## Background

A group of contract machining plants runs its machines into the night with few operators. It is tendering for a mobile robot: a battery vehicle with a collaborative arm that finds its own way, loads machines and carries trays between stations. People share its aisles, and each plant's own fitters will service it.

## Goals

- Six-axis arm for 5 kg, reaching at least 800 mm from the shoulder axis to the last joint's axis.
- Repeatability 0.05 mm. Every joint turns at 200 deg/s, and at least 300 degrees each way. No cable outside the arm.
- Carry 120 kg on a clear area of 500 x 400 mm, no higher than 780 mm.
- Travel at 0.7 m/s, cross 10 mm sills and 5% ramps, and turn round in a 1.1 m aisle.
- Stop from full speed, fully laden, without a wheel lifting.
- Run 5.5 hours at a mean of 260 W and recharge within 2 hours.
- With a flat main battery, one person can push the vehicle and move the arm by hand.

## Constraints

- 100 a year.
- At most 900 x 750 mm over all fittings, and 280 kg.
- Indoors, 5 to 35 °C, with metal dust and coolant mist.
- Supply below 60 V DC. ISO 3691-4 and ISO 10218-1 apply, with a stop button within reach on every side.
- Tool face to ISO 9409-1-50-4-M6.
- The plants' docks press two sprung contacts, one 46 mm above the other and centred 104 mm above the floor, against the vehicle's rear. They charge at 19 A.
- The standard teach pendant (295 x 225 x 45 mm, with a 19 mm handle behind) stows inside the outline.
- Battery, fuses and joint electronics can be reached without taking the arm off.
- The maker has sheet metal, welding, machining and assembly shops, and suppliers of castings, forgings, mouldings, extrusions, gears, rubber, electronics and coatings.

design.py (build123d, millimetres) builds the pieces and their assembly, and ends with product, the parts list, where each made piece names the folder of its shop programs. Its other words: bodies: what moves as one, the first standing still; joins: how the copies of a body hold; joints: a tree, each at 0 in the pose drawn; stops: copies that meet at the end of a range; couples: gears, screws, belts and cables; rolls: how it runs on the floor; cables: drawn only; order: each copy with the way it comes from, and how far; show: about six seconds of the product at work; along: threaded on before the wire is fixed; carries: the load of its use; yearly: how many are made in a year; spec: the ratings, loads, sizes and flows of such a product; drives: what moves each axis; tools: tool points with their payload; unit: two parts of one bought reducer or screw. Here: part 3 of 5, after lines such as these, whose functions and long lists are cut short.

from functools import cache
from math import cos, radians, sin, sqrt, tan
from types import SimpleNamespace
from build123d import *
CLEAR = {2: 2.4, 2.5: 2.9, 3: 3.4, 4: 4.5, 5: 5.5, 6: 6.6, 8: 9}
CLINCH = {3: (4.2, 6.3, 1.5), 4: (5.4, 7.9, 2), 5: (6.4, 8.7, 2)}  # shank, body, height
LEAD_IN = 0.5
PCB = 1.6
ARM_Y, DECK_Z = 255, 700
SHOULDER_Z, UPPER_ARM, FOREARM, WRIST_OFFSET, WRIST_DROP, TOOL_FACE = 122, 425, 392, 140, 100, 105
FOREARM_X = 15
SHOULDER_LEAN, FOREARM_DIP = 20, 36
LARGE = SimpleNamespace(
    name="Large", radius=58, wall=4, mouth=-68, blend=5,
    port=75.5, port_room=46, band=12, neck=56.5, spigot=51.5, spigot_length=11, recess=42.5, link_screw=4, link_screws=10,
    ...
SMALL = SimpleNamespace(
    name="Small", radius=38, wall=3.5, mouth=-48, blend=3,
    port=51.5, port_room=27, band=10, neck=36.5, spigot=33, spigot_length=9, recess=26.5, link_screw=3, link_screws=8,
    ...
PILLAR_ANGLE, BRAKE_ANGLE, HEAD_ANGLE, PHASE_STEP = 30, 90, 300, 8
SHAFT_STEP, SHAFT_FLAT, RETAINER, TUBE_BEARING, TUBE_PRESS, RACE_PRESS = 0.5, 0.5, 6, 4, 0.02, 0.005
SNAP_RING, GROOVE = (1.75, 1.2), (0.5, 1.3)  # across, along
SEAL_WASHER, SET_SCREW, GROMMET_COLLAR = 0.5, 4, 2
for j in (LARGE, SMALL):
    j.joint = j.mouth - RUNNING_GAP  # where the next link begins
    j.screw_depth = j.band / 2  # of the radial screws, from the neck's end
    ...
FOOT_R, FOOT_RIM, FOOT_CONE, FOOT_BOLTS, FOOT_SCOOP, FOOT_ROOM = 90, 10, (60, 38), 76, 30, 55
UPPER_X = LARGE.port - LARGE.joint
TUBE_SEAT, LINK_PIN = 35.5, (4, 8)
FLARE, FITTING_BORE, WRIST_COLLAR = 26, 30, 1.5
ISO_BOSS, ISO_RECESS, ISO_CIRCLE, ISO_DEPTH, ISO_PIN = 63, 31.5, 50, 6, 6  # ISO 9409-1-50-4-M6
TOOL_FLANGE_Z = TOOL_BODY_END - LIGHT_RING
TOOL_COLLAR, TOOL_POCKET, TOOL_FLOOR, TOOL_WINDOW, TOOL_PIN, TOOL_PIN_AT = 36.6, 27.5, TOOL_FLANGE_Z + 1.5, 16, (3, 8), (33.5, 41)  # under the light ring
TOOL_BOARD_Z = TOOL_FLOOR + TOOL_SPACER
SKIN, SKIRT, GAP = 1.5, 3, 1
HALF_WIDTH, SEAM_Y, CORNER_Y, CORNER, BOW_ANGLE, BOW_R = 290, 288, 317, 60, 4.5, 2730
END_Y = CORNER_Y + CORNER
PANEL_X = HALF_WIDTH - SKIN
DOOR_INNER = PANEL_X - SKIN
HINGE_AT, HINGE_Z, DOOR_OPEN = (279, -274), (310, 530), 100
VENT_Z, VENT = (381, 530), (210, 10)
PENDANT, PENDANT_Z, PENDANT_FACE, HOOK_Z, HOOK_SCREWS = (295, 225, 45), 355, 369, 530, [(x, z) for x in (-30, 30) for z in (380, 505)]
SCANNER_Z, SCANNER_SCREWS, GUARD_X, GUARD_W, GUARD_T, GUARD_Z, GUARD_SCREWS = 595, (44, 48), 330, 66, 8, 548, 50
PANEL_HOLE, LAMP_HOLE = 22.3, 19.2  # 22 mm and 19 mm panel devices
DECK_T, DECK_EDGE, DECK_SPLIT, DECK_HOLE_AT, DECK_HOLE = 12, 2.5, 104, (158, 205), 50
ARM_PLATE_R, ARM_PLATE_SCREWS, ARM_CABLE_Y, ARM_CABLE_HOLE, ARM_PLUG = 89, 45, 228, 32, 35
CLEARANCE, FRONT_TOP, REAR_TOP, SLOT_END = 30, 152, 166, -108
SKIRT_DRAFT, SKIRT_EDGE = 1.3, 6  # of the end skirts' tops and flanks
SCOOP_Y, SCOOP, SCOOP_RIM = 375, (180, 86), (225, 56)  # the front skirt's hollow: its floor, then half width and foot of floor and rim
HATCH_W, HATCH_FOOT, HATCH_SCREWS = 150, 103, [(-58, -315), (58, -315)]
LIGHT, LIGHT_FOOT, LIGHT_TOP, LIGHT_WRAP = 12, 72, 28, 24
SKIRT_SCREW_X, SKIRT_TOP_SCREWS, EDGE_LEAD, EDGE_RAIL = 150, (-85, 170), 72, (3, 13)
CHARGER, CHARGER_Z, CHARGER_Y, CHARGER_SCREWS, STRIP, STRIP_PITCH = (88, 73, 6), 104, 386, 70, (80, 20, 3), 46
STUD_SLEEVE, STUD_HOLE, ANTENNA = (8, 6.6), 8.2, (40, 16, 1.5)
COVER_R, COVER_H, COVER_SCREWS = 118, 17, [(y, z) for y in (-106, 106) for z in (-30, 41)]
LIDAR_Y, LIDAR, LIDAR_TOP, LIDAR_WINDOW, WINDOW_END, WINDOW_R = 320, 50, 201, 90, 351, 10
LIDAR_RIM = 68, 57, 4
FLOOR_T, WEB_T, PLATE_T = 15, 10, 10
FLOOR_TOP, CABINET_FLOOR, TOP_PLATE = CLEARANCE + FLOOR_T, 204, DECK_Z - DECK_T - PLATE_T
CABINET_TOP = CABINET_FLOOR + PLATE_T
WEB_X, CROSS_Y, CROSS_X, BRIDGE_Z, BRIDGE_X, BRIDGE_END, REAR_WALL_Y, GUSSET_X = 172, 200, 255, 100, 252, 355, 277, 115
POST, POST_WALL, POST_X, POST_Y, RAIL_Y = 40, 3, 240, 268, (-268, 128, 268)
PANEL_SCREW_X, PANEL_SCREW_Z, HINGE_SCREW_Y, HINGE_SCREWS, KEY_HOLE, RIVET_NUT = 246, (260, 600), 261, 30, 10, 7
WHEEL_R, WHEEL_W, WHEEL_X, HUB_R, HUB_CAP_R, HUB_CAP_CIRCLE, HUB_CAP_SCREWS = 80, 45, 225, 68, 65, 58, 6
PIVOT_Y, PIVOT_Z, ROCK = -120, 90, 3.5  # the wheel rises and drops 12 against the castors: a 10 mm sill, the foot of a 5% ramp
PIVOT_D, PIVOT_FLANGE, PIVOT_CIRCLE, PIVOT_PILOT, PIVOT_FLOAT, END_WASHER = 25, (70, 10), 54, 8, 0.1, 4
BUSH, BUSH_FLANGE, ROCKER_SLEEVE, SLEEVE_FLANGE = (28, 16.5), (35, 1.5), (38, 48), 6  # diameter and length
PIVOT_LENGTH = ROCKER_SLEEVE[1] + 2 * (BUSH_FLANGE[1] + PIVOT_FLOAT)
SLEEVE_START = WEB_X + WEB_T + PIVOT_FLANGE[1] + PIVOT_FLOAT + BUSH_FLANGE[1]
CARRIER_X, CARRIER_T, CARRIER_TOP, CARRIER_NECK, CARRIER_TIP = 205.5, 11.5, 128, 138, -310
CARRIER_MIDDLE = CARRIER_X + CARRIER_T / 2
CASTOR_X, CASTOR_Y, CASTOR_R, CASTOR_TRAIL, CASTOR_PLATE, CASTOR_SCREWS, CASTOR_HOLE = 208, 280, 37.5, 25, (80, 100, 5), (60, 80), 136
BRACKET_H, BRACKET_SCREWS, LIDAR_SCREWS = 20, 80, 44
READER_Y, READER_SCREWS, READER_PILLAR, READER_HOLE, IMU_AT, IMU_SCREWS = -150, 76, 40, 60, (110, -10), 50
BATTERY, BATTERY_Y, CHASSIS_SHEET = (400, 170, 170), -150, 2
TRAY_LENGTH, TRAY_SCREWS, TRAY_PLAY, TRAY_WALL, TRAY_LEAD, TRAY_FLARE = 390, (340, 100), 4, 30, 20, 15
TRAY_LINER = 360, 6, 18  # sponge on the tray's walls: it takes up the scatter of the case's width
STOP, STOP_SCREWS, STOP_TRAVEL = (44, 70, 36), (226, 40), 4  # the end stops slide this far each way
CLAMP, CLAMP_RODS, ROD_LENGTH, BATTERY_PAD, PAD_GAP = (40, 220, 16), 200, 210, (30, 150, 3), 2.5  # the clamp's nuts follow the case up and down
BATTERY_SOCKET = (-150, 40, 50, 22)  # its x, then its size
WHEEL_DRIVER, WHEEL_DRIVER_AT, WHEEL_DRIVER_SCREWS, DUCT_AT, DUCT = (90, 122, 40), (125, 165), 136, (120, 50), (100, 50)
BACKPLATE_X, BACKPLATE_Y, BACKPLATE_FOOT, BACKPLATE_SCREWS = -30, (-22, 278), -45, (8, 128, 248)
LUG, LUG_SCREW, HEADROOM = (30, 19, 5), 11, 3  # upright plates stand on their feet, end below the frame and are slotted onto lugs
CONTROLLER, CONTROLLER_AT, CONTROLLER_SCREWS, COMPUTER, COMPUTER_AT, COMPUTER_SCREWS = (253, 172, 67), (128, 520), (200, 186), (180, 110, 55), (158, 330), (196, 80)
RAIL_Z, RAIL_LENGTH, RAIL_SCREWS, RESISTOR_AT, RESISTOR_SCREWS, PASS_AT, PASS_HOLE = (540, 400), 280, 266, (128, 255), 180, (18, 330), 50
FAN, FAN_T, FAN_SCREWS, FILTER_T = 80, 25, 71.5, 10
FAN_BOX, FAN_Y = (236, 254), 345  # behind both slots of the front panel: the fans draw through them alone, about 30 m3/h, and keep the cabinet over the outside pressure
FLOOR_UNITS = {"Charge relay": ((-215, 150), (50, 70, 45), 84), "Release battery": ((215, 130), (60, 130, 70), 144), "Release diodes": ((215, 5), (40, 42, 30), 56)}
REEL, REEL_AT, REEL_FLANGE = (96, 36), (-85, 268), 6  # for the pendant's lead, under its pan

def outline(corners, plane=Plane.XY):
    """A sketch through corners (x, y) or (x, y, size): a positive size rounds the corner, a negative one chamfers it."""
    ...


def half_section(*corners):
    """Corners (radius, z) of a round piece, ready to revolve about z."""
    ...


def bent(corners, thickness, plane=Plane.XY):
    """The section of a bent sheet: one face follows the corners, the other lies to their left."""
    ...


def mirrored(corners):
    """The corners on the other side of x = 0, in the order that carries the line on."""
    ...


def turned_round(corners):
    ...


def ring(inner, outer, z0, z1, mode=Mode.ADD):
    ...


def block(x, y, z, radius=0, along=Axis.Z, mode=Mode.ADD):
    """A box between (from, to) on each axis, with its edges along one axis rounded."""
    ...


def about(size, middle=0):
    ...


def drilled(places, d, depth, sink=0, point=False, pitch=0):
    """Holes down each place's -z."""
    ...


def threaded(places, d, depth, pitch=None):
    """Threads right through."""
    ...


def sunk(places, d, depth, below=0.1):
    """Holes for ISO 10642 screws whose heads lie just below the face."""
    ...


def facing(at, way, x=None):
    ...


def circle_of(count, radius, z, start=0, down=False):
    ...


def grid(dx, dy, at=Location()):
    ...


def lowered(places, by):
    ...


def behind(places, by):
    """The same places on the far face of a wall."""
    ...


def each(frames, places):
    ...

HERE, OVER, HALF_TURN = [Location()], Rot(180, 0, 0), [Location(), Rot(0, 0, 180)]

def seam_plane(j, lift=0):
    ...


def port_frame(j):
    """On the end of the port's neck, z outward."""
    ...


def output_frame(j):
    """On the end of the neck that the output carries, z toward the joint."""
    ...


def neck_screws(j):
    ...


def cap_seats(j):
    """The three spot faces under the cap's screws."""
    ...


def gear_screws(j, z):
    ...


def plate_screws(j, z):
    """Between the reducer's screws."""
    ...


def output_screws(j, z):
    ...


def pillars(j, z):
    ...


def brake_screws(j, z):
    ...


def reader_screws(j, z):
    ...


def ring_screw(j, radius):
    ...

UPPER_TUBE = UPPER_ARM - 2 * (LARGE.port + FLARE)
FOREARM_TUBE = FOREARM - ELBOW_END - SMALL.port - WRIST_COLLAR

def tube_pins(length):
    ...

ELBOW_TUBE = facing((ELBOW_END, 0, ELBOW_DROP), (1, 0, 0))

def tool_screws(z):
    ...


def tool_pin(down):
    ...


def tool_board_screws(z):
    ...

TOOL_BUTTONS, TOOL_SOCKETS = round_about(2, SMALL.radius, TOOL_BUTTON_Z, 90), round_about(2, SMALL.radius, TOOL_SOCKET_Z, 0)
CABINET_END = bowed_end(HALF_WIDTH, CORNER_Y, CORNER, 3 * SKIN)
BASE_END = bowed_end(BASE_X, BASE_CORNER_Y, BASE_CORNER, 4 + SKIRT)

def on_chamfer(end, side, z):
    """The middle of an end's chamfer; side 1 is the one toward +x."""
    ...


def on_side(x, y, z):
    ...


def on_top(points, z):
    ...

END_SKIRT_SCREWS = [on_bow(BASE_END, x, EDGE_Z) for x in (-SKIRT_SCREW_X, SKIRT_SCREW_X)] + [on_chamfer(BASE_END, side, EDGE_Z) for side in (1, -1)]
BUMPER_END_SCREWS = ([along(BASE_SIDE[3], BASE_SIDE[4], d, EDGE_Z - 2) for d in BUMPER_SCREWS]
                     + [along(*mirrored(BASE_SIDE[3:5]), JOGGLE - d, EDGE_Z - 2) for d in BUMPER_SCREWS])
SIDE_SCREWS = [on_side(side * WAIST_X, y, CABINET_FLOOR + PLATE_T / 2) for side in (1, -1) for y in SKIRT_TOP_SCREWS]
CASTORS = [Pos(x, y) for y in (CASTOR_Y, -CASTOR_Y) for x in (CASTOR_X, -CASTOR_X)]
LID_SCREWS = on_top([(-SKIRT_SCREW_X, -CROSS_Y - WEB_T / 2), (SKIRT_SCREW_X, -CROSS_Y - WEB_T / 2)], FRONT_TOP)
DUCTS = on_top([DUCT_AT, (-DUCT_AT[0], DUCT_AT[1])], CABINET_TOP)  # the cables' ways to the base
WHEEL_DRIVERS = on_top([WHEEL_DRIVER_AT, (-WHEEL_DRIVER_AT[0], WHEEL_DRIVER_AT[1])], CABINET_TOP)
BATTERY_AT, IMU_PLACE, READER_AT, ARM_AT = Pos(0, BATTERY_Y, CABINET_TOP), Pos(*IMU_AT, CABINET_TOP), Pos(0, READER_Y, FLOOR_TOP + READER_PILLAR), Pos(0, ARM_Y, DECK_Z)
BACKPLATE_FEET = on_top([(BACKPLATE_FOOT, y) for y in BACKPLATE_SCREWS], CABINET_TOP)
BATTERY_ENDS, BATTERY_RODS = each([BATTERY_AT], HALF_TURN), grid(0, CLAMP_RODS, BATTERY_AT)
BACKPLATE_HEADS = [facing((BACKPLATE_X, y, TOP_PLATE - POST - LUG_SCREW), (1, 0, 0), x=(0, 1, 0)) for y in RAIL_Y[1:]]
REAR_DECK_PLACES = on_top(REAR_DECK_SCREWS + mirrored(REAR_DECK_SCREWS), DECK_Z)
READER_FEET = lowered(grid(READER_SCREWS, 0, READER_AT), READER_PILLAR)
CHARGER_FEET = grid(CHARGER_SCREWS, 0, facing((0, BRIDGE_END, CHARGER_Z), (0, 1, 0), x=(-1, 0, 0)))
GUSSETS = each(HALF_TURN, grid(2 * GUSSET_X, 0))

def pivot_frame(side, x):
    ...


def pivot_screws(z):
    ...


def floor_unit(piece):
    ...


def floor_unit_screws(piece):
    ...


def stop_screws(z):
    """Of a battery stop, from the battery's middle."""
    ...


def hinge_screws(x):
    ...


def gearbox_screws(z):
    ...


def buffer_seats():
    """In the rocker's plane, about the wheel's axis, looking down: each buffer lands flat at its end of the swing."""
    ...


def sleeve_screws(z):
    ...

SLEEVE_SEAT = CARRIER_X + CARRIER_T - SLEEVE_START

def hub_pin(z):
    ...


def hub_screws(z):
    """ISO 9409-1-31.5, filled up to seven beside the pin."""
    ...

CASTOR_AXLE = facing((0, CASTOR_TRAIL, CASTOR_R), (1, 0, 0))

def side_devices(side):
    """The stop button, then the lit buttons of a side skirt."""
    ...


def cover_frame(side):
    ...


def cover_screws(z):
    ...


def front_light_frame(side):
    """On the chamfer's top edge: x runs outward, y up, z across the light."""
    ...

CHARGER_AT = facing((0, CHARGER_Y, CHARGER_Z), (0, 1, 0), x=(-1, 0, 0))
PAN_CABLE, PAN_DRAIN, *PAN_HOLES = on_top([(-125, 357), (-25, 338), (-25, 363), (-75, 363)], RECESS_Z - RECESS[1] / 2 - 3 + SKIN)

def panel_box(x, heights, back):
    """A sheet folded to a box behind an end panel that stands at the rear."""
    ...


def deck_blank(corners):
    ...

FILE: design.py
def make_rear_deck(side):
    with BuildPart() as deck:
        add(deck_blank([(-HALF_WIDTH, DECK_SPLIT + GAP), (HALF_WIDTH, DECK_SPLIT + GAP)] + CABINET_END[1:-1]))
        block((side * GAP, -side * HALF_WIDTH), (0, 2 * END_Y), (0, DECK_Z), mode=Mode.SUBTRACT)
        drilled([ARM_AT], 2 * (FOOT_R + GAP), DECK_T)  # the foot stands on the arm plate alone
        chamfer(deck.faces().sort_by(Axis.Z)[-1].edges(), DECK_EDGE)
        screws = [at for at in REAR_DECK_PLACES if at.position.X * side > 0]
        drilled(screws, CLEAR[4], DECK_T)
        drilled(screws, 8, 7)
        if side > 0:
            drilled([Pos(*DECK_HOLE_AT, DECK_Z)], DECK_HOLE, DECK_T)
    return deck.part


# ---------------------------------------------------------------- sheet metal inside the cabinet
def make_battery_tray():
    t, x = SKIRT, TRAY_LENGTH / 2
    y, flare = BATTERY[1] / 2 + TRAY_PLAY + t, radians(TRAY_FLARE)
    end = [(x + 2 * t, y - t, 2 * t), (x + 2 * t + TRAY_LEAD * cos(flare), y - t + TRAY_LEAD * sin(flare))]
    with BuildPart() as tray:
        extrude(bent([(-y, TRAY_WALL), (-y, 0, 2 * t), (y, 0, 2 * t), (y, TRAY_WALL)], t, Plane.YZ), x, both=True)
        for wall in (mirrored(end) + end, turned_round(mirrored(end) + end)):  # the flared ends lead the battery in
            extrude(bent(wall, t, Plane.XY.offset(3 * t)), TRAY_WALL - 3 * t)
        sunk(grid(*TRAY_SCREWS, Pos(0, 0, t)), 4, t)  # the battery slides over their heads
    return tray.part


CLAMP_Z = SKIRT + BATTERY[2] + PAD_GAP


def make_battery_clamp():
    """A channel across the case, drawn down on two rods."""
    t, (w, length, h) = CHASSIS_SHEET, CLAMP
    with BuildPart() as clamp:
        extrude(bent([(-w / 2, CLAMP_Z + h), (-w / 2, CLAMP_Z, 2 * t), (w / 2, CLAMP_Z, 2 * t), (w / 2, CLAMP_Z + h)], t, Plane.XZ), length / 2, both=True)
        drilled(grid(0, CLAMP_RODS, Pos(0, 0, CLAMP_Z + t)), 7, t)
    return clamp.part


def make_battery_stop():
    """Pushed against the case's end, then screwed down."""
    t, x, (foot, w, h) = SKIRT, BATTERY[0] / 2, STOP
    with BuildPart() as stop:
        extrude(bent([(x, h), (x, 0, 2 * t), (x + foot, 0)], t, Plane.XZ), w / 2, both=True)
        with BuildSketch():
            with Locations(*stop_screws(0)):
                SlotCenterToCenter(2 * STOP_TRAVEL, CLEAR[5])
        extrude(amount=t, mode=Mode.SUBTRACT)
    return stop.part


def make_battery_pad():
    with BuildPart() as pad:
        block(about(BATTERY_PAD[0]), about(BATTERY_PAD[1]), (CLAMP_Z - BATTERY_PAD[2], CLAMP_Z))
    return pad.part


def make_battery_liner():
    (length, thick, height), wall = TRAY_LINER, BATTERY[1] / 2 + TRAY_PLAY
    with BuildPart() as liner:
        block(about(length), (wall - thick, wall), (TRAY_WALL - height, TRAY_WALL))
    return liner.part


def on_backplate(y, z, side):
    """On its left (1) or right (-1) face."""
    return facing((BACKPLATE_X - (side < 0) * SKIRT, y, z), (side, 0, 0), x=(0, side, 0))


CONTROLLER_PLACE, COMPUTER_PLACE, RESISTOR_PLACE = on_backplate(*CONTROLLER_AT, 1), on_backplate(*COMPUTER_AT, 1), on_backplate(*RESISTOR_AT, -1)
DIN_RAILS = [on_backplate(sum(BACKPLATE_Y) / 2, z, -1) for z in RAIL_Z]
BACKPLATE_NUTS = grid(*CONTROLLER_SCREWS, CONTROLLER_PLACE) + grid(*COMPUTER_SCREWS, COMPUTER_PLACE) + grid(RESISTOR_SCREWS, 0, RESISTOR_PLACE) + each(DIN_RAILS, grid(RAIL_SCREWS, 0))


def cut_lug_slots(places, thickness):
    """Open at the top, so that the frame's height does not matter."""
    with Locations(*places):
        block(about(CLEAR[5]), (-2 * HEADROOM, 2 * LUG_SCREW), (-thickness, 0), 2.5, mode=Mode.SUBTRACT)


def make_backplate():
    top, r = TOP_PLATE - POST - HEADROOM, 2 * SKIRT
    with BuildPart() as plate:
        extrude(bent([(BACKPLATE_FOOT - 12, CABINET_TOP), (BACKPLATE_X, CABINET_TOP, r), (BACKPLATE_X, top)], SKIRT, Plane.XZ.offset(-BACKPLATE_Y[0])), BACKPLATE_Y[0] - BACKPLATE_Y[1])
        cut_lug_slots(BACKPLATE_HEADS, SKIRT)
        drilled(lowered(BACKPLATE_FEET, -SKIRT), CLEAR[5], SKIRT)
        drilled(BACKPLATE_NUTS, CLINCH[4][0], SKIRT)
        drilled([on_backplate(*PASS_AT, 1)], PASS_HOLE, SKIRT)
    return plate.part


FAN_SEATS = [facing((0, FAN_Y, z), (0, -1, 0)) for z in VENT_Z]  # with the front panel at the rear


def fan_screws(z):
    return each(FAN_SEATS, circle_of(2, FAN_SCREWS / sqrt(2), z, 45))


def make_fan_plate():
    """Folded to a box, and welded and sealed behind the front panel's slots; built at the rear and turned round."""
    with BuildPart() as plate:
        add(panel_box(FAN_BOX[0] / 2, about(FAN_BOX[1], sum(VENT_Z) / 2), FAN_Y))
        drilled(FAN_SEATS, FAN - 4, SKIN)
        drilled(fan_screws(0), CLINCH[4][0], SKIN)
    return plate.part


def make_lidar_bracket():
    t = CHASSIS_SHEET
    half = [(BRACKET_SCREWS / 2 + 7, 0), (LIDAR / 2 + 4, 0, 2 * t), (LIDAR / 2 + 4, BRACKET_H - t, t)]
    with BuildPart() as bracket:
        extrude(bent(mirrored(half)[::-1] + half[::-1], t, Plane.XZ), LIDAR / 2 + 5, both=True)
        drilled(grid(BRACKET_SCREWS, 0, Pos(0, 0, t)), CLEAR[4], t)
        drilled(grid(0, LIDAR_SCREWS, Pos(0, 0, BRACKET_H)), CLEAR[4], t)
    return bracket.part


# ---------------------------------------------------------------- bought units of the vehicle
LIDAR_FOOT = BRIDGE_Z + PLATE_T + BRACKET_H


def make_lidar():
    with BuildPart() as lidar:
        block(about(LIDAR), about(LIDAR + 4), (0, 15), 8)
        block(about(LIDAR_RIM[0]), about(LIDAR_RIM[1]), (15, 15 + LIDAR_RIM[2]), 12)  # the rim that shows in the skirt's window
        block(about(LIDAR), about(LIDAR), (15, LIDAR_TOP - LIDAR_FOOT), 12)
        threaded(grid(0, LIDAR_SCREWS, OVER), 4, 8)
    return lidar.part


def make_scanner_base():
    with BuildPart() as base:
        block(about(54), about(58), (0, 12), 4)
        drilled(grid(*SCANNER_SCREWS, Pos(0, 0, 12)), CLEAR[3], 12)
        drilled(grid(*SCANNER_SCREWS, Pos(0, 0, 12)), 6, 4)
    return base.part

def make_scanner_head():
    with BuildPart() as head:
        revolve(half_section((0, 12), (23, 12), (22, 37, 2), (0, 37)), Axis.Z)
    return head.part


def make_panel_device(hole, head, height, stem=16, dish=0):
    """A button, key switch or socket with a threaded stem; z = 0 is the panel's face."""
    crown = [(head / 2 - 3, height), (head / 2 - 3.5, height - dish), (0, height - dish)] if dish else [(0, height)]
    with BuildPart() as device:
        revolve(half_section((0, -stem), (hole / 2, -stem, -LEAD_IN), (hole / 2, 0), (head / 2, 0), (head / 2, height, 1), *crown), Axis.Z)
    return device.part


def make_key_switch():
    with BuildPart() as switch:
        add(make_panel_device(22, 29, 5))
        block(about(2.5), about(12), (2, 5), mode=Mode.SUBTRACT)
    return switch.part


def make_service_socket():
    with BuildPart() as socket:
        add(make_panel_device(22, 34, 9, dish=1))
        block(about(5), (-30, -15), (1, 4), 2)  # the strap of its cap
    return socket.part


def make_stop_button(head, height):
    with BuildPart() as button:
        revolve(half_section((0, -20), (11, -20, -LEAD_IN), (11, 0), (14, 0), (14, height - 9), (head / 2, height - 9), (head / 2, height - 1.5, 3), (0, height)), Axis.Z)
    return button.part


def make_stop_collar(height):
    with BuildPart() as collar:
        revolve(half_section((PANEL_HOLE / 2, 0), (30, 0), (30, height, 1), (PANEL_HOLE / 2, height)), Axis.Z)
    return collar.part


def make_contact_block(hole, length):
    """Screws onto a device's stem from behind the panel."""
    with BuildPart() as part:
        revolve(half_section((hole / 2, 0), (hole / 2 + 3.5, 0), (hole / 2 + 3.5, length, -2), (0, length), (0, 18), (hole / 2, 18)), Axis.Z)
    return part.part


LOCK_REACH, LOCK_SQUARE = PANEL_X - POST_X - POST / 2, 7
CAM_SEAT = Pos(0, 0, -LOCK_REACH - 2.8) * OVER


def make_lock_body():
    with BuildPart() as body:
        revolve(half_section((6.05, 0.1 - LOCK_REACH + 4), (11, 0.1 - LOCK_REACH + 4, -LEAD_IN), (11, 0), (14.5, 0), (14.5, 5, 1), (8.05, 5), (8.05, 0), (6.05, 0)), Axis.Z)
    return body.part


def make_lock_barrel():
    with BuildPart() as barrel:
        revolve(half_section((0, -LOCK_REACH), (8, -LOCK_REACH), (8, 4 - LOCK_REACH), (6, 4 - LOCK_REACH), (6, 0.05), (8, 0.05), (8, 5), (0, 5)), Axis.Z)
        block(about(2.5), about(12), (2, 5), mode=Mode.SUBTRACT)
        block(about(LOCK_SQUARE), about(LOCK_SQUARE), (CAM_SEAT.position.Z, -LOCK_REACH))
        drilled([CAM_SEAT], 5, 12)
    return barrel.part


def make_lock_cam():
    with BuildPart() as cam:
        with BuildSketch(Plane.XY.offset(-LOCK_REACH)):
            with Locations((12, 0)):
                SlotCenterToCenter(24, 18)
            Rectangle(LOCK_SQUARE + 0.1, LOCK_SQUARE + 0.1, mode=Mode.SUBTRACT)
        extrude(amount=-3)
    return cam.part


LEAF_FACE, LEAF_Y = POST_X + POST / 2 - HINGE_AT[0], -HINGE_SCREW_Y - HINGE_AT[1]
LEAF_SCREWS = [facing((LEAF_FACE + 8, LEAF_Y, z), (1, 0, 0)) for z in about(HINGE_SCREWS)]


def make_hinge_post_leaf():
    """About the hinge's pin, as the left door has it. The door is lowered onto the pin."""
    face, y = LEAF_FACE, LEAF_Y
    with BuildPart() as leaf:
        block((face, face + 8), (2, y + 7), about(50))
        extrude(outline([(face, 2), (-2, -3), (2, 3), (face, 10)], Plane.XY.offset(-25)), 25)
        revolve(half_section((0, -25), (5, -25), (5, 0), (2.5, 0), (2.5, 22, -1), (0, 22)), Axis.Z)
        drilled(LEAF_SCREWS, CLEAR[5], 8)
    return leaf.part


def make_hinge_door_leaf():
    skin = DOOR_INNER - HINGE_AT[0]
    with BuildPart() as leaf:
        block((skin - 2.5, skin), (-3, 28), about(50))
        block((0, skin), (-3, 3), (0, 25))
        ring(0, 5, 0, 25)
        ring(0, 2.55, 0, 25, Mode.SUBTRACT)
    return leaf.part


PENDANT_AT = facing((0, PENDANT_FACE, PENDANT_Z), (0, 1, 0), x=(-1, 0, 0))
PENDANT_SCREEN, PENDANT_SLEEVE, PENDANT_STOP, PENDANT_KEYS = ((-125, 88), (27, 187)), 28, (121, 200), [(120, 36 + 19.3 * k) for k in range(7)]
PENDANT_SCREWS, PENDANT_ENABLE = [(-136, 10), (0, 10), (136, 10), (-136, 200), (0, 203), (134, 213)], (128, 136)  # on its back


def make_pendant():
    w, (_, h, depth), bar = PENDANT[0] / 2, PENDANT, HOOK_Z - PENDANT_Z
    with BuildPart() as pendant:
        extrude(outline([(-w, 0, 14), (w, 0, 14), (w, h, 18), (42, h, 12), (25, h - 14, 12), (-w, h - 14, 14)]), -depth)
        fillet(pendant.faces().sort_by(Axis.Z)[-1].edges(), 5)
        block(*PENDANT_SCREEN, (-1, 0), mode=Mode.SUBTRACT)
        for x in (-70, 70):  # the handle
            block(about(30, x), (bar - 60, bar + 14), (-depth - 19, -depth), 10)
        block(about(140), (bar, bar + 14), (-depth - 19, -depth - 7))
        block((88, 140), (16, 87), (-depth - 4, -depth), 8)  # the cover over the lead's socket
        block((-115, -88), (14, 108), (-depth, 4 - depth), 8, mode=Mode.SUBTRACT)  # the fingers' hollow
        drilled([Pos(*at, -depth) * OVER for at in PENDANT_SCREWS], 6, 5)
        with Locations(Pos(*PENDANT_ENABLE, -depth)):
            Cylinder(12, 8, align=(Align.CENTER, Align.CENTER, Align.MAX))
        with Locations(Pos(-PAN_CABLE.position.X, 0, PAN_CABLE.position.Y - PENDANT_FACE) * Rot(90, 0, 0)):  # the lead's sleeve
            Cone(5.5, 4.5, PENDANT_SLEEVE, align=(Align.CENTER, Align.CENTER, Align.MIN))
        for x, r, height, grip in ((58, 9, 5, 14), (86, 7, 3, 0)):  # mode and power switches
            with Locations((x, h - 18)):
                Cylinder(r, height, align=(Align.CENTER, Align.CENTER, Align.MIN))
            if grip:
                block(about(5, x), about(2 * r - 2, h - 18), (height, grip), 1.5)
    return pendant.part


REEL_HUB = facing((REEL_AT[0], PAN_CABLE.position.Y - REEL[1] / 2, REEL_AT[1]), (0, -1, 0))


def make_cable_reel():
    """Takes the pendant's lead back, and at full length takes its pull into the pan; the fixed lead leaves by a gland on the hub."""
    (x, y, z), ends = PAN_CABLE.position, [at.position.X for at in PAN_HOLES]
    top = z - SKIN
    with BuildPart() as reel:
        with Locations(REEL_HUB):
            Cylinder(REEL[0] / 2, REEL[1], align=(Align.CENTER, Align.CENTER, Align.MAX))
            Cylinder(7, 14, align=(Align.CENTER, Align.CENTER, Align.MIN))
        block((x - 12, max(ends) + 8), about(24, y), (top - REEL_FLANGE, top), 4)
        block(about(20, x), about(20, y), (REEL_AT[1], top), 6)
        drilled([Pos(x, y, top)], 15, 4)
        threaded(lowered(PAN_HOLES, SKIN), 3, REEL_FLANGE)
    return reel.part


def make_pendant_screen():
    with BuildPart() as screen:
        block(*PENDANT_SCREEN, (-1, -0.3))
    return screen.part


def make_jog_keys():
    with BuildPart() as keys:
        with BuildSketch():
            SlotOverall(35, 14)
        extrude(amount=0.6)
        with GridLocations(20, 0, 2, 1):
            Cylinder(5.5, 1.4, align=(Align.CENTER, Align.CENTER, Align.MIN))
    return keys.part


def make_pendant_stop():
    with BuildPart() as button:
        revolve(half_section((0, 0), (12, 0), (12, 8), (18, 8), (18, 20, 4), (0, 21)), Axis.Z)
    return button.part


def make_battery():
    with BuildPart() as battery:
        block(about(BATTERY[0]), about(BATTERY[1]), (0, BATTERY[2]), 4, Axis.X)
        x, w, d, h = BATTERY_SOCKET
        block(about(w, x), about(d), (BATTERY[2], BATTERY[2] + h), 3)
        for x in (-100, 100):  # handles
            block(about(14, x), about(110), (BATTERY[2], BATTERY[2] + 28))
            block(about(14, x), about(90), (BATTERY[2], BATTERY[2] + 20), mode=Mode.SUBTRACT)
    return battery.part


def make_flanged_unit(size, screws, d, fins=0, ear=2):
    """A case on a mounting flange, with cooling fins on its lid."""
    with BuildPart() as unit:
        block(about(max(size[0], screws[0] + 3 * d)), about(max(size[1], screws[1] + 3 * d)), (0, ear), 2)
        block(about(size[0]), about(size[1]), (0, size[2]), 2)
        if fins:
            with Locations((0, 0, size[2])):
                with GridLocations((size[0] - 20) / (fins - 1), 0, fins, 1):
                    Box(5, size[1], 14, mode=Mode.SUBTRACT)
        drilled(grid(*screws, Pos(0, 0, ear)), CLEAR[d], ear)
    return unit.part


def make_floor_unit(piece):
    _, size, pitch = FLOOR_UNITS[piece]
    return make_flanged_unit(size, (0, pitch), 4)


ARM_SOCKET = facing((ARM_CABLE_Y - CONTROLLER_AT[0], CONTROLLER[1] / 2, -BACKPLATE_X), (0, 1, 0))


def make_arm_controller():
    with BuildPart() as controller:
        add(make_flanged_unit(CONTROLLER, CONTROLLER_SCREWS, 4, fins=22))
        drilled([ARM_SOCKET], 20, 9)
    return controller.part


def make_arm_plug():
    """On the lead that hangs from the base joint; it passes the foot and the bush under it."""
    with BuildPart() as plug:
        revolve(half_section((0, -8), (10, -8, -LEAD_IN), (10, 0), (12.5, 0), (12.5, 20), (7, ARM_PLUG), (0, ARM_PLUG)), Axis.Z)
    return plug.part


def make_din_rail():
    """EN 60715, 35 x 7.5."""
    half = [(17.5, 6.5), (13.5, 6.5), (13.5, 0)]
    with BuildPart() as rail:
        extrude(bent(mirrored(half)[::-1] + half[::-1], 1, Plane.YZ), RAIL_LENGTH / 2, both=True)
        drilled(grid(RAIL_SCREWS, 0, Pos(0, 0, 1)), CLEAR[4], 1)
    return rail.part


def make_rail_unit(width, height, depth):
    """A case whose sprung foot clips over the rail's lips."""
    with BuildPart() as unit:
        block(about(width), about(height), (4, depth))
        chamfer(unit.faces().sort_by(Axis.Z)[-1].edges().filter_by(Axis.X), 8)
        block(about(width), about(35), (6.45, 7.5), mode=Mode.SUBTRACT)
        block(about(width), about(34), (0, 7), mode=Mode.SUBTRACT)
    return unit.part


def make_fan():
    with BuildPart() as fan:
        block(about(FAN), about(FAN), (0, FAN_T), 4)
        ring(16, FAN / 2 - 2, 3, FAN_T, Mode.SUBTRACT)
        with BuildSketch():
            Circle(FAN / 2 - 2)
            Circle(16, mode=Mode.SUBTRACT)
            Rectangle(FAN, 5, mode=Mode.SUBTRACT)
            Rectangle(5, FAN, mode=Mode.SUBTRACT)
        extrude(amount=3, mode=Mode.SUBTRACT)
        drilled(grid(FAN_SCREWS, FAN_SCREWS, Pos(0, 0, FAN_T)), CLEAR[4], FAN_T)
    return fan.part


def make_fan_filter():
    """The cassette round the mat."""
    with BuildPart() as cassette:
        block(about(FAN), about(FAN), (0, FILTER_T), 4)
        ring(0, FAN / 2 - 2, 0, FILTER_T - 1, Mode.SUBTRACT)
        with BuildSketch(Plane.XY.offset(FILTER_T)):
            Circle(FAN / 2 - 2)
            Rectangle(FAN, 3, mode=Mode.SUBTRACT)
            Rectangle(3, FAN, mode=Mode.SUBTRACT)
        extrude(amount=-1, mode=Mode.SUBTRACT)
        drilled(grid(FAN_SCREWS, FAN_SCREWS, Pos(0, 0, FILTER_T)), CLEAR[4], FILTER_T)
    return cassette.part


def make_fan_guard():
    with BuildPart() as guard:
        with BuildSketch():
            RectangleRounded(FAN, FAN, 4)
            for radius, mode in zip((38, 32, 30, 24, 22, 16), (Mode.SUBTRACT, Mode.ADD) * 3):
                Circle(radius, mode=mode)
            Rectangle(FAN, 3)
            Rectangle(3, FAN)
            Circle(5, mode=Mode.SUBTRACT)
        extrude(amount=1)
        drilled(grid(FAN_SCREWS, FAN_SCREWS, Pos(0, 0, 1)), CLEAR[4], 1)
    return guard.part


def make_led_module():
    with BuildPart() as module:
        block(about(50), about(8), (0, 2.5))
    return module.part


def make_stud(d, length):
    with BuildPart() as stud:
        revolve(half_section((0, 0), (d / 2, 0), (d / 2, length, -LEAD_IN), (0, length)), Axis.Z)
    return stud.part


def make_ring_lug():
    with BuildPart() as lug:
        with BuildSketch():
            Circle(5)
            Rectangle(10, 5, align=(Align.MIN, Align.CENTER))
            Circle(2.65, mode=Mode.SUBTRACT)
        extrude(amount=1)
        block((9, 18), about(5.5), (0, 5.5), 2, Axis.X)
    return lug.part


def make_antenna():
    with BuildPart() as antenna:
        block(about(ANTENNA[0]), about(ANTENNA[1]), (0, ANTENNA[2]), 2)
    return antenna.part


def make_grommet(d, bore, length):
    with BuildPart() as grommet:
        revolve(half_section((bore / 2, -length), (d / 2, -length, -LEAD_IN), (d / 2, 0), (d / 2 + 2, 0), (d / 2 + 2, 1.5, 1), (bore / 2, 1.5)), Axis.Z)
    return grommet.part


def make_duct_edging():
    with BuildPart() as edging:
        for more, height in ((0, -PLATE_T - 1), (4, 1.5)):
            with BuildSketch():
                SlotOverall(DUCT[0] + more, DUCT[1] + more)
                SlotOverall(DUCT[0] - 2, DUCT[1] - 2, mode=Mode.SUBTRACT)
            extrude(amount=height)
    return edging.part


# ---------------------------------------------------------------- where the copies stand, in the order in which they are fitted
# The screws of the arm and the running gear are set with thread locker
AT, BODIES, JOINS, JOINTS = {}, {"chassis": []}, [], []
UP, DOWN, LEFT, RIGHT, REAR, FRONT = (0, 0, 1), (0, 0, -1), (1, 0, 0), (-1, 0, 0), (0, 1, 0), (0, -1, 0)


def xyz(vector):
    return [round(v, 4) + 0 for v in Vector(vector)]


def point(frame, *at):
    return xyz((frame * Pos(*at)).position)


def heading(frame, way=UP):
    return xyz((frame * Pos(*way)).position - frame.position)


def last(piece, back=0):
    return f"{piece}-{len(AT[piece]) - back}"


def place(piece, places, body="chassis", join=None):
    """Adds copies of a piece to a body, each joined to other copies as (copy, ..., how), and gives their names."""
    names = []
    for at in places:
        AT.setdefault(piece, []).append(at)
        names.append(last(piece))
        JOINS.extend([names[-1], other, join[-1]] for other in (join or ())[:-1])
    BODIES.setdefault(body, []).extend(names)
    return names


def put(names, way, travel):
    return [{"put": names, "from": xyz(way), "travel": travel}]


def fit(piece, places, travel, body="chassis", join=None, way=UP):
    """Places copies and gives the steps that bring each in from that way of its own."""
    steps = {}
    for name, at in zip(place(piece, places, body, join), places):
        steps.setdefault(tuple(heading(at, way)), []).append(name)
    return [step for direction, names in steps.items() for step in put(names, direction, travel)]


def thread_in(piece, places, path, turn=Location(), body="chassis"):
    """The same for copies that are brought round corners."""
    return [{"put": place(piece, places, body), "path": [heading(turn, move) for move in path]}]


def group(name, steps, way, travel):
    return [{"group": name, "steps": steps}] + put(["@" + name], way, travel)


def hinge(name, on, moves, frame, way=UP, **more):
    JOINTS.append({"name": name, "type": "hinge", "on": on, "moves": moves, "at": point(frame), "axis": heading(frame, way), **more})


# The arm: each module's frame, and the way in which the link on its output lies
lean, dip = radians(SHOULDER_LEAN), radians(FOREARM_DIP)
ALONG_UPPER, ALONG_FORE = Vector(0, -sin(lean), cos(lean)), Vector(0, -cos(dip), -sin(dip))
SHOULDER = Vector(0, ARM_Y, DECK_Z + SHOULDER_Z)
ELBOW = SHOULDER + ALONG_UPPER * UPPER_ARM
WRIST = ELBOW + ALONG_FORE * FOREARM
HAND = WRIST + Vector(WRIST_OFFSET, 0, -WRIST_DROP)


def module(name, j, at, axis, port, out, housing, output):
    return SimpleNamespace(name=name, j=j, frame=facing(at, axis, port), out=facing(at, axis, out), housing=housing, output=output, rotor=name + " rotor")


MODULES = J1, J2, J3, J4, J5, J6 = (
    module("base", LARGE, SHOULDER, UP, LEFT, LEFT, "turret", "chassis"),
    module("shoulder", LARGE, SHOULDER + Vector(UPPER_X, 0, 0), LEFT, ALONG_UPPER, UP, "upper arm", "turret"),
    module("elbow", LARGE, ELBOW + Vector(UPPER_X, 0, 0), LEFT, -ALONG_UPPER, ALONG_FORE, "upper arm", "forearm"),
    module("wrist 1", SMALL, WRIST + Vector(FOREARM_X, 0, 0), RIGHT, -ALONG_FORE, UP, "forearm", "wrist 1"),
    module("wrist 2", SMALL, WRIST + Vector(WRIST_OFFSET, 0, 0), UP, RIGHT, REAR, "wrist 1", "wrist 2"),
    module("wrist 3", SMALL, HAND, REAR, UP, UP, "wrist 2", "flange"))


def build_module(m):
    """The steps that build one joint on the bench: motor and gear from the mouth, then brake and electronics from the cap's side."""
    j, f, n = m.j, [m.frame], m.j.name + " "
    mouth, cap, copy = heading(m.frame, DOWN), heading(m.frame), lambda piece: last(n + piece)

    def bearing(z, inner_join, outer_join):
        at = [m.frame * Pos(0, 0, z)]
        return place(n + "bearing inner", at, m.rotor, inner_join) + place(n + "bearing outer", at, m.housing, outer_join)

    steps = fit(n + "housing", f, 10, m.housing)
    steps += fit(n + "preload spring", [m.frame * Pos(0, 0, j.rear_bearing + j.race_width)], 100, m.housing, way=DOWN)
    steps += fit(n + "stator", f, 90, m.housing, (copy("housing"), "glue"), DOWN)
    shaft = fit(n + "motor shaft", f, 10, m.rotor)
    shaft += fit(n + "rotor", f, 70, m.rotor, (copy("motor shaft"), "glue"), DOWN)
    shaft += put(bearing(j.rear_bearing, (copy("motor shaft"), "press"), None), cap, 45)
    plate = fit(n + "bearing plate", f, 10, m.housing) + put(bearing(j.front_bearing, (copy("motor shaft"), "press"), None), cap, 20)
    plate += [{"put": place(n + "bore ring", lowered(f, -j.plate_groove[1]), m.housing), "in_place": "opened"}]
    shaft += group(m.name + " plate", plate, mouth, 45) + [{"put": place(n + "shaft ring", lowered(f, SNAP_RING[1] - j.front_bearing), m.rotor), "in_place": "opened"}]
    shaft += fit(n + "shaft seal", lowered(f, -j.gear_back), 30, m.housing, (copy("bearing plate"), "press"), DOWN)
    steps += group(m.name + " shaft", shaft, mouth, 125) + fit("Bearing plate screw", each(f, plate_screws(j, j.gear_back + 0.1)), 45, m.housing)
    gear = place(n + "flexspline", f, m.housing) + place(n + "circular spline", [m.out], m.output) + place(n + "wave generator", f, m.rotor, (copy("motor shaft"), "glue"))
    m.gear, m.motor = gear, [copy("stator"), copy("rotor")]
    steps += put(gear, mouth, 45)
    steps += fit(n + "gear screw", each(f, gear_screws(j, j.gear_face)), 45, m.housing)
    steps += fit(n + "slide ring", f, 15, m.housing, (copy("housing"), "press"), DOWN)
    flange = fit(n + "output flange", [m.out], 10, m.output)
    flange += fit(n + "cable tube", f, 15, m.output, (copy("output flange"), "press"))
    flange += fit(n + "V-ring", lowered([m.out], -j.pilot_top), 140, m.output, (copy("cable tube"), "press"))
    flange += fit(n + "grommet", [m.out * Pos(0, 0, j.mouth) * OVER], 20, m.output, (copy("output flange"), "press"))
    steps += group(m.name + " output", flange, mouth, 150)
    steps += fit(n + "output screw", each([m.out], output_screws(j, j.mouth)), 30, m.output)
    steps += fit(n + "pillar", each(f, pillars(j, j.web)), 60, m.housing)
    steps += put(place(n + "brake", f, m.housing) + place(n + "brake disc", f, m.rotor, (copy("motor shaft"), "glue")), cap, 50)
    steps += fit(n + "brake screw", each(f, brake_screws(j, j.brake_top)), 50, m.housing)
    steps += fit(n + "speed ring", f, 30, m.rotor, (copy("motor shaft"), "glue"))
    board = fit(n + "drive board", [m.frame * Pos(0, 0, j.board_z)], 10, m.housing)
    board += fit("Speed read head", each(f, circle_of(1, j.speed_ring - 1, j.board_z, HEAD_ANGLE)), 10, m.housing, (copy("drive board"), "solder"), DOWN)
    steps += group(m.name + " board", board, cap, 30)
    steps += fit(n + "upper pillar", each(f, pillars(j, j.board_z + PCB)), 30, m.housing)
    steps += [{"put": place(n + "tube ring", lowered(f, -j.tube_groove[1]), m.output), "in_place": "opened"}]
    steps += fit(n + "angle ring", f, 20, m.output) + fit("Set screw", each(f, ring_screw(j, j.tube + SET_SCREW)), j.angle_ring - j.tube + 1, m.output)
    reader = fit(n + "angle reader", f, 10, m.housing)
    reader += fit(n + "retainer", [m.frame * Pos(0, 0, j.retainer_z)], 10, m.housing)
    seat = lowered(f, TUBE_BEARING - j.tube_end)
    reader += put(place(n + "tube bearing inner", seat, m.output) + place(n + "tube bearing outer", seat, m.housing, (copy("retainer"), "press")), cap, 10)
    reader += fit("Reader screw", each(f, reader_screws(j, j.retainer_z + RETAINER)), 10, m.housing)
    steps += group(m.name + " reader", reader, cap, 15)
    steps += fit(n + "grommet", [m.frame * Pos(0, 0, j.tube_end)], 15, m.output, (copy("cable tube"), "press"))
    return steps + fit(n + "retainer screw", each(f, pillars(j, j.retainer_z + RETAINER)), 15, m.housing)


def close_neck(j, frame, body):
    """The radial screws of a neck, and the band that hides them."""
    steps = fit(j.name + " link screw", lowered(each([frame], neck_screws(j)), 0.3), 14, body)
    return steps + [{"put": place(j.name + " band", [frame], body), "in_place": "opened"}]


def close_cap(m):
    j, n = m.j, m.j.name + " "
    cap = fit(n + "cap", [m.frame], 10, m.housing)
    cap += fit(n + "gasket", [m.frame * seam_plane(j).location], 20, m.housing, (last(n + "cap"), "glue"), heading(seam_plane(j).location.inverse(), DOWN))
    wells = each([m.frame], lowered(cap_seats(j), -j.cap_grip))
    return group(m.name + " cap", cap, heading(m.frame), 50) + fit(n + "sealing washer", wells, 65, m.housing) + fit(n + "cap screw", lowered(wells, -SEAL_WASHER), 65, m.housing)


def build_tool():
    f = [J6.out]
    flange = fit("Tool flange", f, 10, "flange")
    flange += fit("Tool pin", each(f, lowered(tool_pin(False), TOOL_PIN[1] / 2)), 10, "flange", ("Tool flange-1", "press"))
    flange += fit("Tool board spacer", each(f, tool_board_screws(TOOL_FLOOR)), 10, "flange")
    flange += fit("Tool board", [J6.out * Pos(0, 0, TOOL_BOARD_Z)], 10, "flange")
    flange += fit("Tool board screw", each(f, tool_board_screws(TOOL_BOARD_Z + PCB)), 15, "flange")
    flange += fit("Light ring", [J6.out * Pos(0, 0, TOOL_FLANGE_Z)], 20, "flange")
    steps = fit("Tool body", f, 10, "flange") + fit("Tool button", each(f, TOOL_BUTTONS), 20, "flange") + fit("Tool socket", each(f, TOOL_SOCKETS), 20, "flange")
    return steps + group("tool face", flange, FRONT, 20) + fit("Tool flange screw", each(f, tool_screws(ISO_DEPTH + 3 - TOOL_FACE)), 25, "flange")


def pin_tube(frame, length, fittings, body):
    pins = lowered(each([frame], tube_pins(length)), LINK_PIN[1] + 0.05)
    return [step for ends, fitting in zip((pins[:2], pins[2:]), fittings) for step in fit("Link pin", ends, 12, body, (fitting, "press"))]


def build_arm():
    port = {m.name: m.frame * port_frame(m.j) for m in MODULES}
    steps = build_module(J1)
    steps += group("joint 2", build_module(J2), LEFT, 20) + close_neck(LARGE, port["base"], "turret")
    link = fit("Upper tube", [port["shoulder"] * Pos(0, 0, FLARE)], 10, "upper arm")
    link += fit("Flare", [port["shoulder"], port["elbow"]], 35, "upper arm", ("Upper tube-1", "glue"), DOWN)
    link += pin_tube(AT["Upper tube"][0], UPPER_TUBE, ("Flare-1", "Flare-2"), "upper arm")
    steps += group("upper link", link, ALONG_UPPER, 20) + close_neck(LARGE, port["shoulder"], "upper arm")
    steps += group("joint 3", build_module(J3), ALONG_UPPER, 20) + close_neck(LARGE, port["elbow"], "upper arm")
    link = fit("Elbow", [J3.out], 10, "forearm") + fit("Forearm tube", [J3.out * ELBOW_TUBE], 35, "forearm", ("Elbow-1", "glue"))
    link += fit("Wrist fitting", [port["wrist 1"]], 35, "forearm", ("Forearm tube-1", "glue"), DOWN)
    link += pin_tube(AT["Forearm tube"][0], FOREARM_TUBE, ("Elbow-1", "Wrist fitting-1"), "forearm")
    steps += group("fore link", link, RIGHT, 20) + close_neck(LARGE, J3.out * output_frame(LARGE), "forearm")
    steps += group("joint 4", build_module(J4), ALONG_FORE, 20) + close_neck(SMALL, port["wrist 1"], "forearm")
    steps += fit("Wrist sleeve", [port["wrist 2"]], 20, "wrist 1", way=DOWN) + close_neck(SMALL, J4.out * output_frame(SMALL), "wrist 1")
    steps += group("joint 5", build_module(J5), LEFT, 20) + close_neck(SMALL, port["wrist 2"], "wrist 1")
    steps += group("joint 6", build_module(J6), DOWN, 20) + close_neck(SMALL, port["wrist 3"], "wrist 2")
    steps += group("tool end", build_tool(), FRONT, 20) + close_neck(SMALL, J6.out * output_frame(SMALL), "flange")
    return steps + [step for m in MODULES for step in close_cap(m)]


def weld_frame():
    floor, cabinet, webs = "Floor plate-1", "Cabinet floor-1", ("Left web-1", "Right web-1")
    steps = fit("Floor plate", HERE, 10)
    steps += fit("Left web", HERE, 20, join=(floor, "weld")) + fit("Right web", HERE, 20, join=(floor, "weld"))
    for web, end in zip(("Cross web", "Front web"), HALF_TURN):
        steps += fit(web, [end], 120, join=(floor, *webs, "weld"))
    steps += fit("Gusset", GUSSETS, 120, join=(floor, "weld"))
    for k, (bridge, web) in enumerate((("Castor bridge", "Cross web-1"), ("Front bridge", "Front web-1"))):
        steps += fit(bridge, HALF_TURN[k:k + 1], 20, join=(web, f"Gusset-{2 * k + 1}", f"Gusset-{2 * k + 2}", "weld"), way=REAR)
    steps += fit("Rear wall", HERE, 20, join=("Castor bridge-1", "weld"))
    steps += fit("Cabinet floor", HERE, 20, join=(*webs, "Rear wall-1", "weld"))
    steps += fit("Hinge post", HALF_TURN, 20, join=(cabinet, "weld")) + fit("Lock post", HALF_TURN, 20, join=(cabinet, "weld"))
    height = TOP_PLATE - POST / 2
    for k, side in enumerate((1, -1)):
        steps += fit("Side rail", [Pos(side * POST_X, 0, height)], 50, join=(f"Hinge post-{k + 1}", f"Lock post-{k + 1}", "weld"))
        steps += fit("Lock keeper", HALF_TURN[k:k + 1], 20, join=(f"Lock post-{k + 1}", "weld"), way=LEFT)
    for y, ends in zip(RAIL_Y, (("Hinge post-1", "Lock post-2"), ("Side rail-1", "Side rail-2"), ("Lock post-1", "Hinge post-2"))):
        steps += fit("Cross rail", [Pos(0, y, height)], 50, join=(*ends, "weld"))
    steps += fit("Top plate", HERE, 20, join=("Side rail-1", "Side rail-2", "Cross rail-1", "Cross rail-2", "Cross rail-3", "weld"))
    for k, at in enumerate(lowered(BACKPLATE_HEADS, SKIRT), 2):
        steps += fit("Plate lug", [at], 20, join=(f"Cross rail-{k}", "weld"), way=FRONT)
    for k, turn in enumerate(HALF_TURN, 1):
        steps += fit("Rivet nut", each([turn], hinge_screws(POST_X + POST / 2)), 15, join=(f"Hinge post-{k}", "crimp"))
    return steps + fit("Duct edging", DUCTS, 15, join=(cabinet, "press")) + fit("Arm cable grommet", [Pos(0, ARM_CABLE_Y, TOP_PLATE) * OVER], 60, join=("Top plate-1", "press"))


SIDES = {"left": 1, "right": -1}


def fit_castors():
    """The rear ones under their bridge, the front ones under the rockers."""
    steps = []
    for k, (at, body) in enumerate(zip(CASTORS, ("chassis", "chassis", "left carrier", "right carrier")), 1):
        fork, wheel = f"castor {k} fork", f"castor {k} wheel"
        steps += put(place("Castor plate", [at], body) + place("Castor fork", [at], fork) + place("Castor wheel", [at * CASTOR_AXLE], wheel), DOWN, 90)
        steps += fit("Castor screw", grid(*CASTOR_SCREWS, at * Pos(0, 0, BRIDGE_Z - CASTOR_PLATE[2]) * OVER), 100, body)
        hinge(f"castor {k} swivel", body, fork, at * Pos(0, 0, BRIDGE_Z - 6))
        hinge(f"castor {k}", fork, wheel, at * CASTOR_AXLE)
    return steps


def fit_drive(name, side):
    carrier, wheel, out = name + " carrier", name + " wheel", (side, 0, 0)
    face, hub = [on_side(side * CARRIER_X, 0, WHEEL_R)], [on_side(side * WHEEL_X, 0, WHEEL_R)]
    rocker, pin, sleeve = [facing((side * CARRIER_MIDDLE, 0, WHEEL_R), LEFT, REAR)], [pivot_frame(side, WEB_X + WEB_T)], [pivot_frame(side, SLEEVE_START)]
    steps = fit("Pivot pin", pin, 20) + fit("Pivot screw", each(pin, pivot_screws(PIVOT_FLANGE[1])), 30)
    unit = fit("Wheel carrier", rocker, 10, carrier)
    unit += fit("Castor pad", [Pos(side * CASTOR_X, -CASTOR_Y) * HALF_TURN[side < 0]], 20, carrier, (last("Wheel carrier"), "weld"), DOWN)
    unit += fit("Wheel buffer", each(rocker, buffer_seats()), 15, carrier)
    bearing = fit("Pivot sleeve", sleeve, 10, carrier) + fit("Pivot bush", behind(sleeve, 0) + lowered(sleeve, -ROCKER_SLEEVE[1]), 20, carrier, (last("Pivot sleeve"), "press"))
    unit += group(name + " pivot", bearing, out, 40) + fit("Sleeve screw", each(sleeve, sleeve_screws(SLEEVE_SEAT + SLEEVE_FLANGE)), 25, carrier)
    unit += put(place("Wheel motor", face, carrier) + place("Drive flange", face, wheel), (-side, 0, 0), 30)
    unit += fit("Gearbox screw", each(face, gearbox_screws(-5)), 20, carrier)
    end = lowered(pin, -PIVOT_FLANGE[1] - PIVOT_LENGTH)
    steps += group(name + " drive", unit, out, 280) + fit("Pivot washer", end, 10) + fit("Pivot end screw", lowered(end, -END_WASHER), 25)
    unit = fit("Wheel hub", hub, 10, wheel)
    unit += fit("Hub pin", each(hub, hub_pin(-5)), 15, wheel, (last("Wheel hub"), "press"), DOWN) + fit("Tyre", hub, 50, wheel, (last("Wheel hub"), "glue"))
    steps += group(name + " tyre", unit, out, 60) + fit("Hub screw", each(hub, hub_screws(12)), 60, wheel)
    hinge(carrier, "chassis", carrier, facing((side * CARRIER_MIDDLE, PIVOT_Y, PIVOT_Z), LEFT), range=[-ROCK, ROCK])
    hinge(wheel, carrier, wheel, facing((side * WHEEL_X, 0, WHEEL_R), LEFT))
    return steps + fit("Hub cap", lowered(hub, -WHEEL_W), 10, wheel) + fit("Hub cap screw", each(hub, circle_of(HUB_CAP_SCREWS, HUB_CAP_CIRCLE, WHEEL_W + SKIRT, 30)), 15, wheel)


def fit_device(piece, at, wall, hole=22, collar=None, body="chassis"):
    """A panel device from the front, and its contact block from behind."""
    steps = fit(collar[0], [at], 15, body) if collar else []
    steps += fit(piece, lowered([at], -collar[1] if collar else 0), 30, body)
    return steps + fit("Contact block" if hole == 22 else "Lamp block", behind([at], wall), 20, body)


def fit_sensors():
    steps = fit("Code reader pillar", READER_FEET, 200) + fit("Code reader", [READER_AT], 200) + fit("Code reader screw", grid(READER_SCREWS, 0, READER_AT * Pos(0, 0, 4)), 200)
    steps += fit("Base lid", HERE, 260, way=FRONT) + fit("Lid screw", LID_SCREWS, 15)
    for name, end in zip(("rear", "front"), HALF_TURN):
        foot = end * Pos(0, LIDAR_Y, BRIDGE_Z + PLATE_T)
        unit = fit("Lidar bracket", [foot], 10) + fit("Lidar", [foot * Pos(0, 0, BRACKET_H)], 10)
        unit += fit("Lidar screw", grid(0, LIDAR_SCREWS, foot * Pos(0, 0, BRACKET_H - CHASSIS_SHEET) * OVER), 12)
        steps += group(name + " lidar", unit, heading(end, REAR), 90) + fit("Bracket screw", grid(BRACKET_SCREWS, 0, foot * Pos(0, 0, CHASSIS_SHEET)), 15)
    return steps + fit("Hatch pillar", on_top(HATCH_SCREWS, BRIDGE_Z + PLATE_T), 12)


SKIRT_CEILING = Pos(0, SEAM_Y, REAR_TOP - SKIRT) * Rot(-SKIRT_DRAFT, 0, 0)
ANTENNAS = [SKIRT_CEILING * Pos(90, 57) * OVER, facing((-120, SKIRT - SCOOP_Y, 128), REAR, LEFT)]  # behind the plastic of the end skirts

def fit_skirts():
    steps, front = [], HALF_TURN[1]
    for name, side in SIDES.items():
        skirt, (stop, *lamps) = name.capitalize() + " skirt", side_devices(side)
        unit = fit(skirt, HERE, 10) + fit("Clinch nut M4", behind(each([cover_frame(side)], cover_screws(0)), SKIRT), 10, join=(skirt + "-1", "press"))
        unit += fit_device("Base stop button", stop, SKIRT, collar=("Base stop collar", 10))
        for colour, at in zip(("Red", "Green", "Yellow")[-len(lamps):], lamps):
            unit += fit_device(colour + " button", at, SKIRT, 19)
        steps += group(name + " side", unit, (side, 0, 0), 80)
    steps += fit("Skirt screw", lowered(SIDE_SCREWS, -0.3), 15)
    unit = fit("Front skirt", [front], 10)
    for side in (1, -1):
        at = front * front_light_frame(side)
        unit += fit("Front light", [at], 35, join=("Front skirt-1", "glue"), way=LEFT)
        unit += fit("LED module", [at * facing((-10, -42, 0), RIGHT, REAR)], 8, join=(last("Front light"), "glue"))
    steps += group("front end", unit + fit("Antenna", ANTENNAS[1:], 8, join=("Front skirt-1", "glue")), FRONT, 110)
    unit = fit("Rear skirt", HERE, 10)
    for side, at in ((1, Pos(0, 0, REAR_TOP - LIGHT)), (-1, Pos(0, 0, REAR_TOP) * Rot(0, 180, 0))):
        unit += put(place("Rear light", [at], join=("Rear skirt-1", "glue")), UP, 20)
        unit += fit("LED module", behind([on_chamfer(BASE_END, side, REAR_TOP - LIGHT + 2.5)], 6), 8, join=(last("Rear light"), "glue"))
    unit += fit("Antenna", ANTENNAS[:1], 8, join=("Rear skirt-1", "glue")) + fit("Charging block", [CHARGER_AT], 10)
    for k, at in enumerate(grid(0, STRIP_PITCH, CHARGER_AT * Pos(0, 0, CHARGER[2] + 0.5))):
        strip = fit("Charging strip", [at], 10)
        unit += group(f"contact {k + 1}", strip + fit("Charging stud", [at * OVER], 25, join=(last("Charging strip"), "press"), way=DOWN), REAR, 25)
    stack = behind(grid(0, STRIP_PITCH, CHARGER_AT), STRIP[2] - CHARGER[2] - 0.5)
    for piece, height in (("Charging sleeve", STUD_SLEEVE[1]), ("Washer M5", 1), ("Charging lug", 1), ("Charging spring washer", 1.2), ("Charging nut", 0)):  # the nut clamps metal only
        unit += fit(piece, stack, 20)
        stack = lowered(stack, -height)
    steps += fit("Charging pillar", CHARGER_FEET, 15) + group("rear end", unit, REAR, 110) + fit("Charging block screw", grid(CHARGER_SCREWS, 0, CHARGER_AT * Pos(0, 0, CHARGER[2] - 0.1)), 25)
    steps += fit("Edge rail", HALF_TURN, 70, way=REAR) + fit("Rail screw", lowered(each(HALF_TURN, END_SKIRT_SCREWS), 0.1 - EDGE_RAIL[0]), 20)
    steps += fit("Hatch", HERE, 100, way=FRONT) + fit("Hatch screw", on_top(HATCH_SCREWS, FRONT_TOP), 12)
    steps += [{"put": place("Safety edge", [end]), "in_place": "opened"} for end in HALF_TURN]
    steps += fit("Edge screw", lowered(each(HALF_TURN, BUMPER_END_SCREWS), -7), 25)
    covers = [cover_frame(side) for side in SIDES.values()]
    return steps + fit("Wheel cover", covers, 30) + fit("Cover screw", each(covers, cover_screws(COVER_H - 6)), 30)


# Units on the two DIN rails: rail, place along it, width, height, depth
RAIL_UNITS = {"Safety controller": (0, -94, 67, 100, 110), "Network switch": (0, -40, 36, 100, 80), "Radio": (0, -5, 30, 100, 80), "Converter": (0, 44, 63, 125, 113),
              "Fuse terminals": (0, 93, 31, 75, 60), "Buzzer": (0, 119, 18, 85, 60),
              "Terminal block": (1, -85, 60, 55, 48), "Contactor": (1, (-20, 32), 45, 85, 90), "Fuse holder": (1, 90, 62, 85, 65)}


def rail_places(piece):
    rail, spots = RAIL_UNITS[piece][:2]
    return [DIN_RAILS[rail] * Pos(x) for x in (spots if isinstance(spots, tuple) else [spots])]


def fit_electrics():
    unit = fit("Backplate", HERE, 10) + fit("Clinch nut M4", behind(BACKPLATE_NUTS, SKIRT), 8, join=("Backplate-1", "press"))
    unit += fit("Backplate grommet", [on_backplate(*PASS_AT, 1)], 10, join=("Backplate-1", "press"))
    steps = group("panel", unit, REAR, 380) + fit("Plate screw", lowered(BACKPLATE_FEET, -SKIRT), 15)
    steps += fit("Washer M5", BACKPLATE_HEADS, 10) + fit("Plate screw", lowered(BACKPLATE_HEADS, -1), 15)
    for piece, at, screws in (("Arm controller", CONTROLLER_PLACE, CONTROLLER_SCREWS), ("Navigation computer", COMPUTER_PLACE, COMPUTER_SCREWS), ("Braking resistor", RESISTOR_PLACE, (RESISTOR_SCREWS, 0))):
        places = grid(*screws, at * Pos(0, 0, 2))
        steps += fit(piece, [at], 20) + fit("Unit screw", places[:2], 15) + fit("Unit screw", places[2:], 15)
    steps += fit("DIN rail", DIN_RAILS, 15) + fit("Unit screw", each(DIN_RAILS, grid(RAIL_SCREWS, 0, Pos(0, 0, 1))), 15)
    for piece, (rail, *_) in RAIL_UNITS.items():
        for at in rail_places(piece):
            steps += fit(piece, [at], RAIL_LENGTH, join=(f"DIN rail-{rail + 1}", "clamp"), way=LEFT)
    for at in WHEEL_DRIVERS:
        steps += fit("Wheel driver", [at], 20) + fit("Unit screw", lowered(grid(0, WHEEL_DRIVER_SCREWS, at), -2), 30)
    steps += fit("Inertial sensor", [IMU_PLACE], 20) + fit("Unit screw", lowered(grid(IMU_SCREWS, 0, IMU_PLACE), -2), 15)
    for piece in FLOOR_UNITS:
        steps += fit(piece, [floor_unit(piece)], 20) + fit("Unit screw", lowered(floor_unit_screws(piece), -2), 15)
    return steps


def fit_battery():
    """The tray and the far stop are screwed down first; the battery slides in from the right."""
    stop = lambda at: fit("Battery stop", [at], 20) + fit("Washer M5", each([at], stop_screws(SKIRT)), 10) + fit("Stop screw", each([at], stop_screws(SKIRT + 1)), 20)
    tray = fit("Battery tray", [BATTERY_AT], 10) + fit("Battery liner", BATTERY_ENDS, 25, join=("Battery tray-1", "glue"))
    steps = group("lined tray", tray, RIGHT, 500) + fit("Tray screw", grid(*TRAY_SCREWS, BATTERY_AT * Pos(0, 0, SKIRT - 0.1)), 15) + stop(BATTERY_ENDS[0])
    steps += thread_in("Battery rod", lowered(BATTERY_RODS, PLATE_T - ROD_LENGTH), [(0, 0, 60), (0, -400, 0)])
    steps += fit("Battery", [BATTERY_AT * Pos(0, 0, SKIRT)], 500, way=RIGHT) + stop(BATTERY_ENDS[1])
    clamp = fit("Battery clamp", [BATTERY_AT], 10) + fit("Battery pad", [BATTERY_AT], 10, join=("Battery clamp-1", "glue"), way=DOWN)
    seats = lowered(BATTERY_RODS, -CLAMP_Z - CHASSIS_SHEET)
    return steps + group("battery bar", clamp, UP, 40) + fit("Washer M6", seats, 30) + fit("Clamp nut", lowered(seats, -1.6), 30)
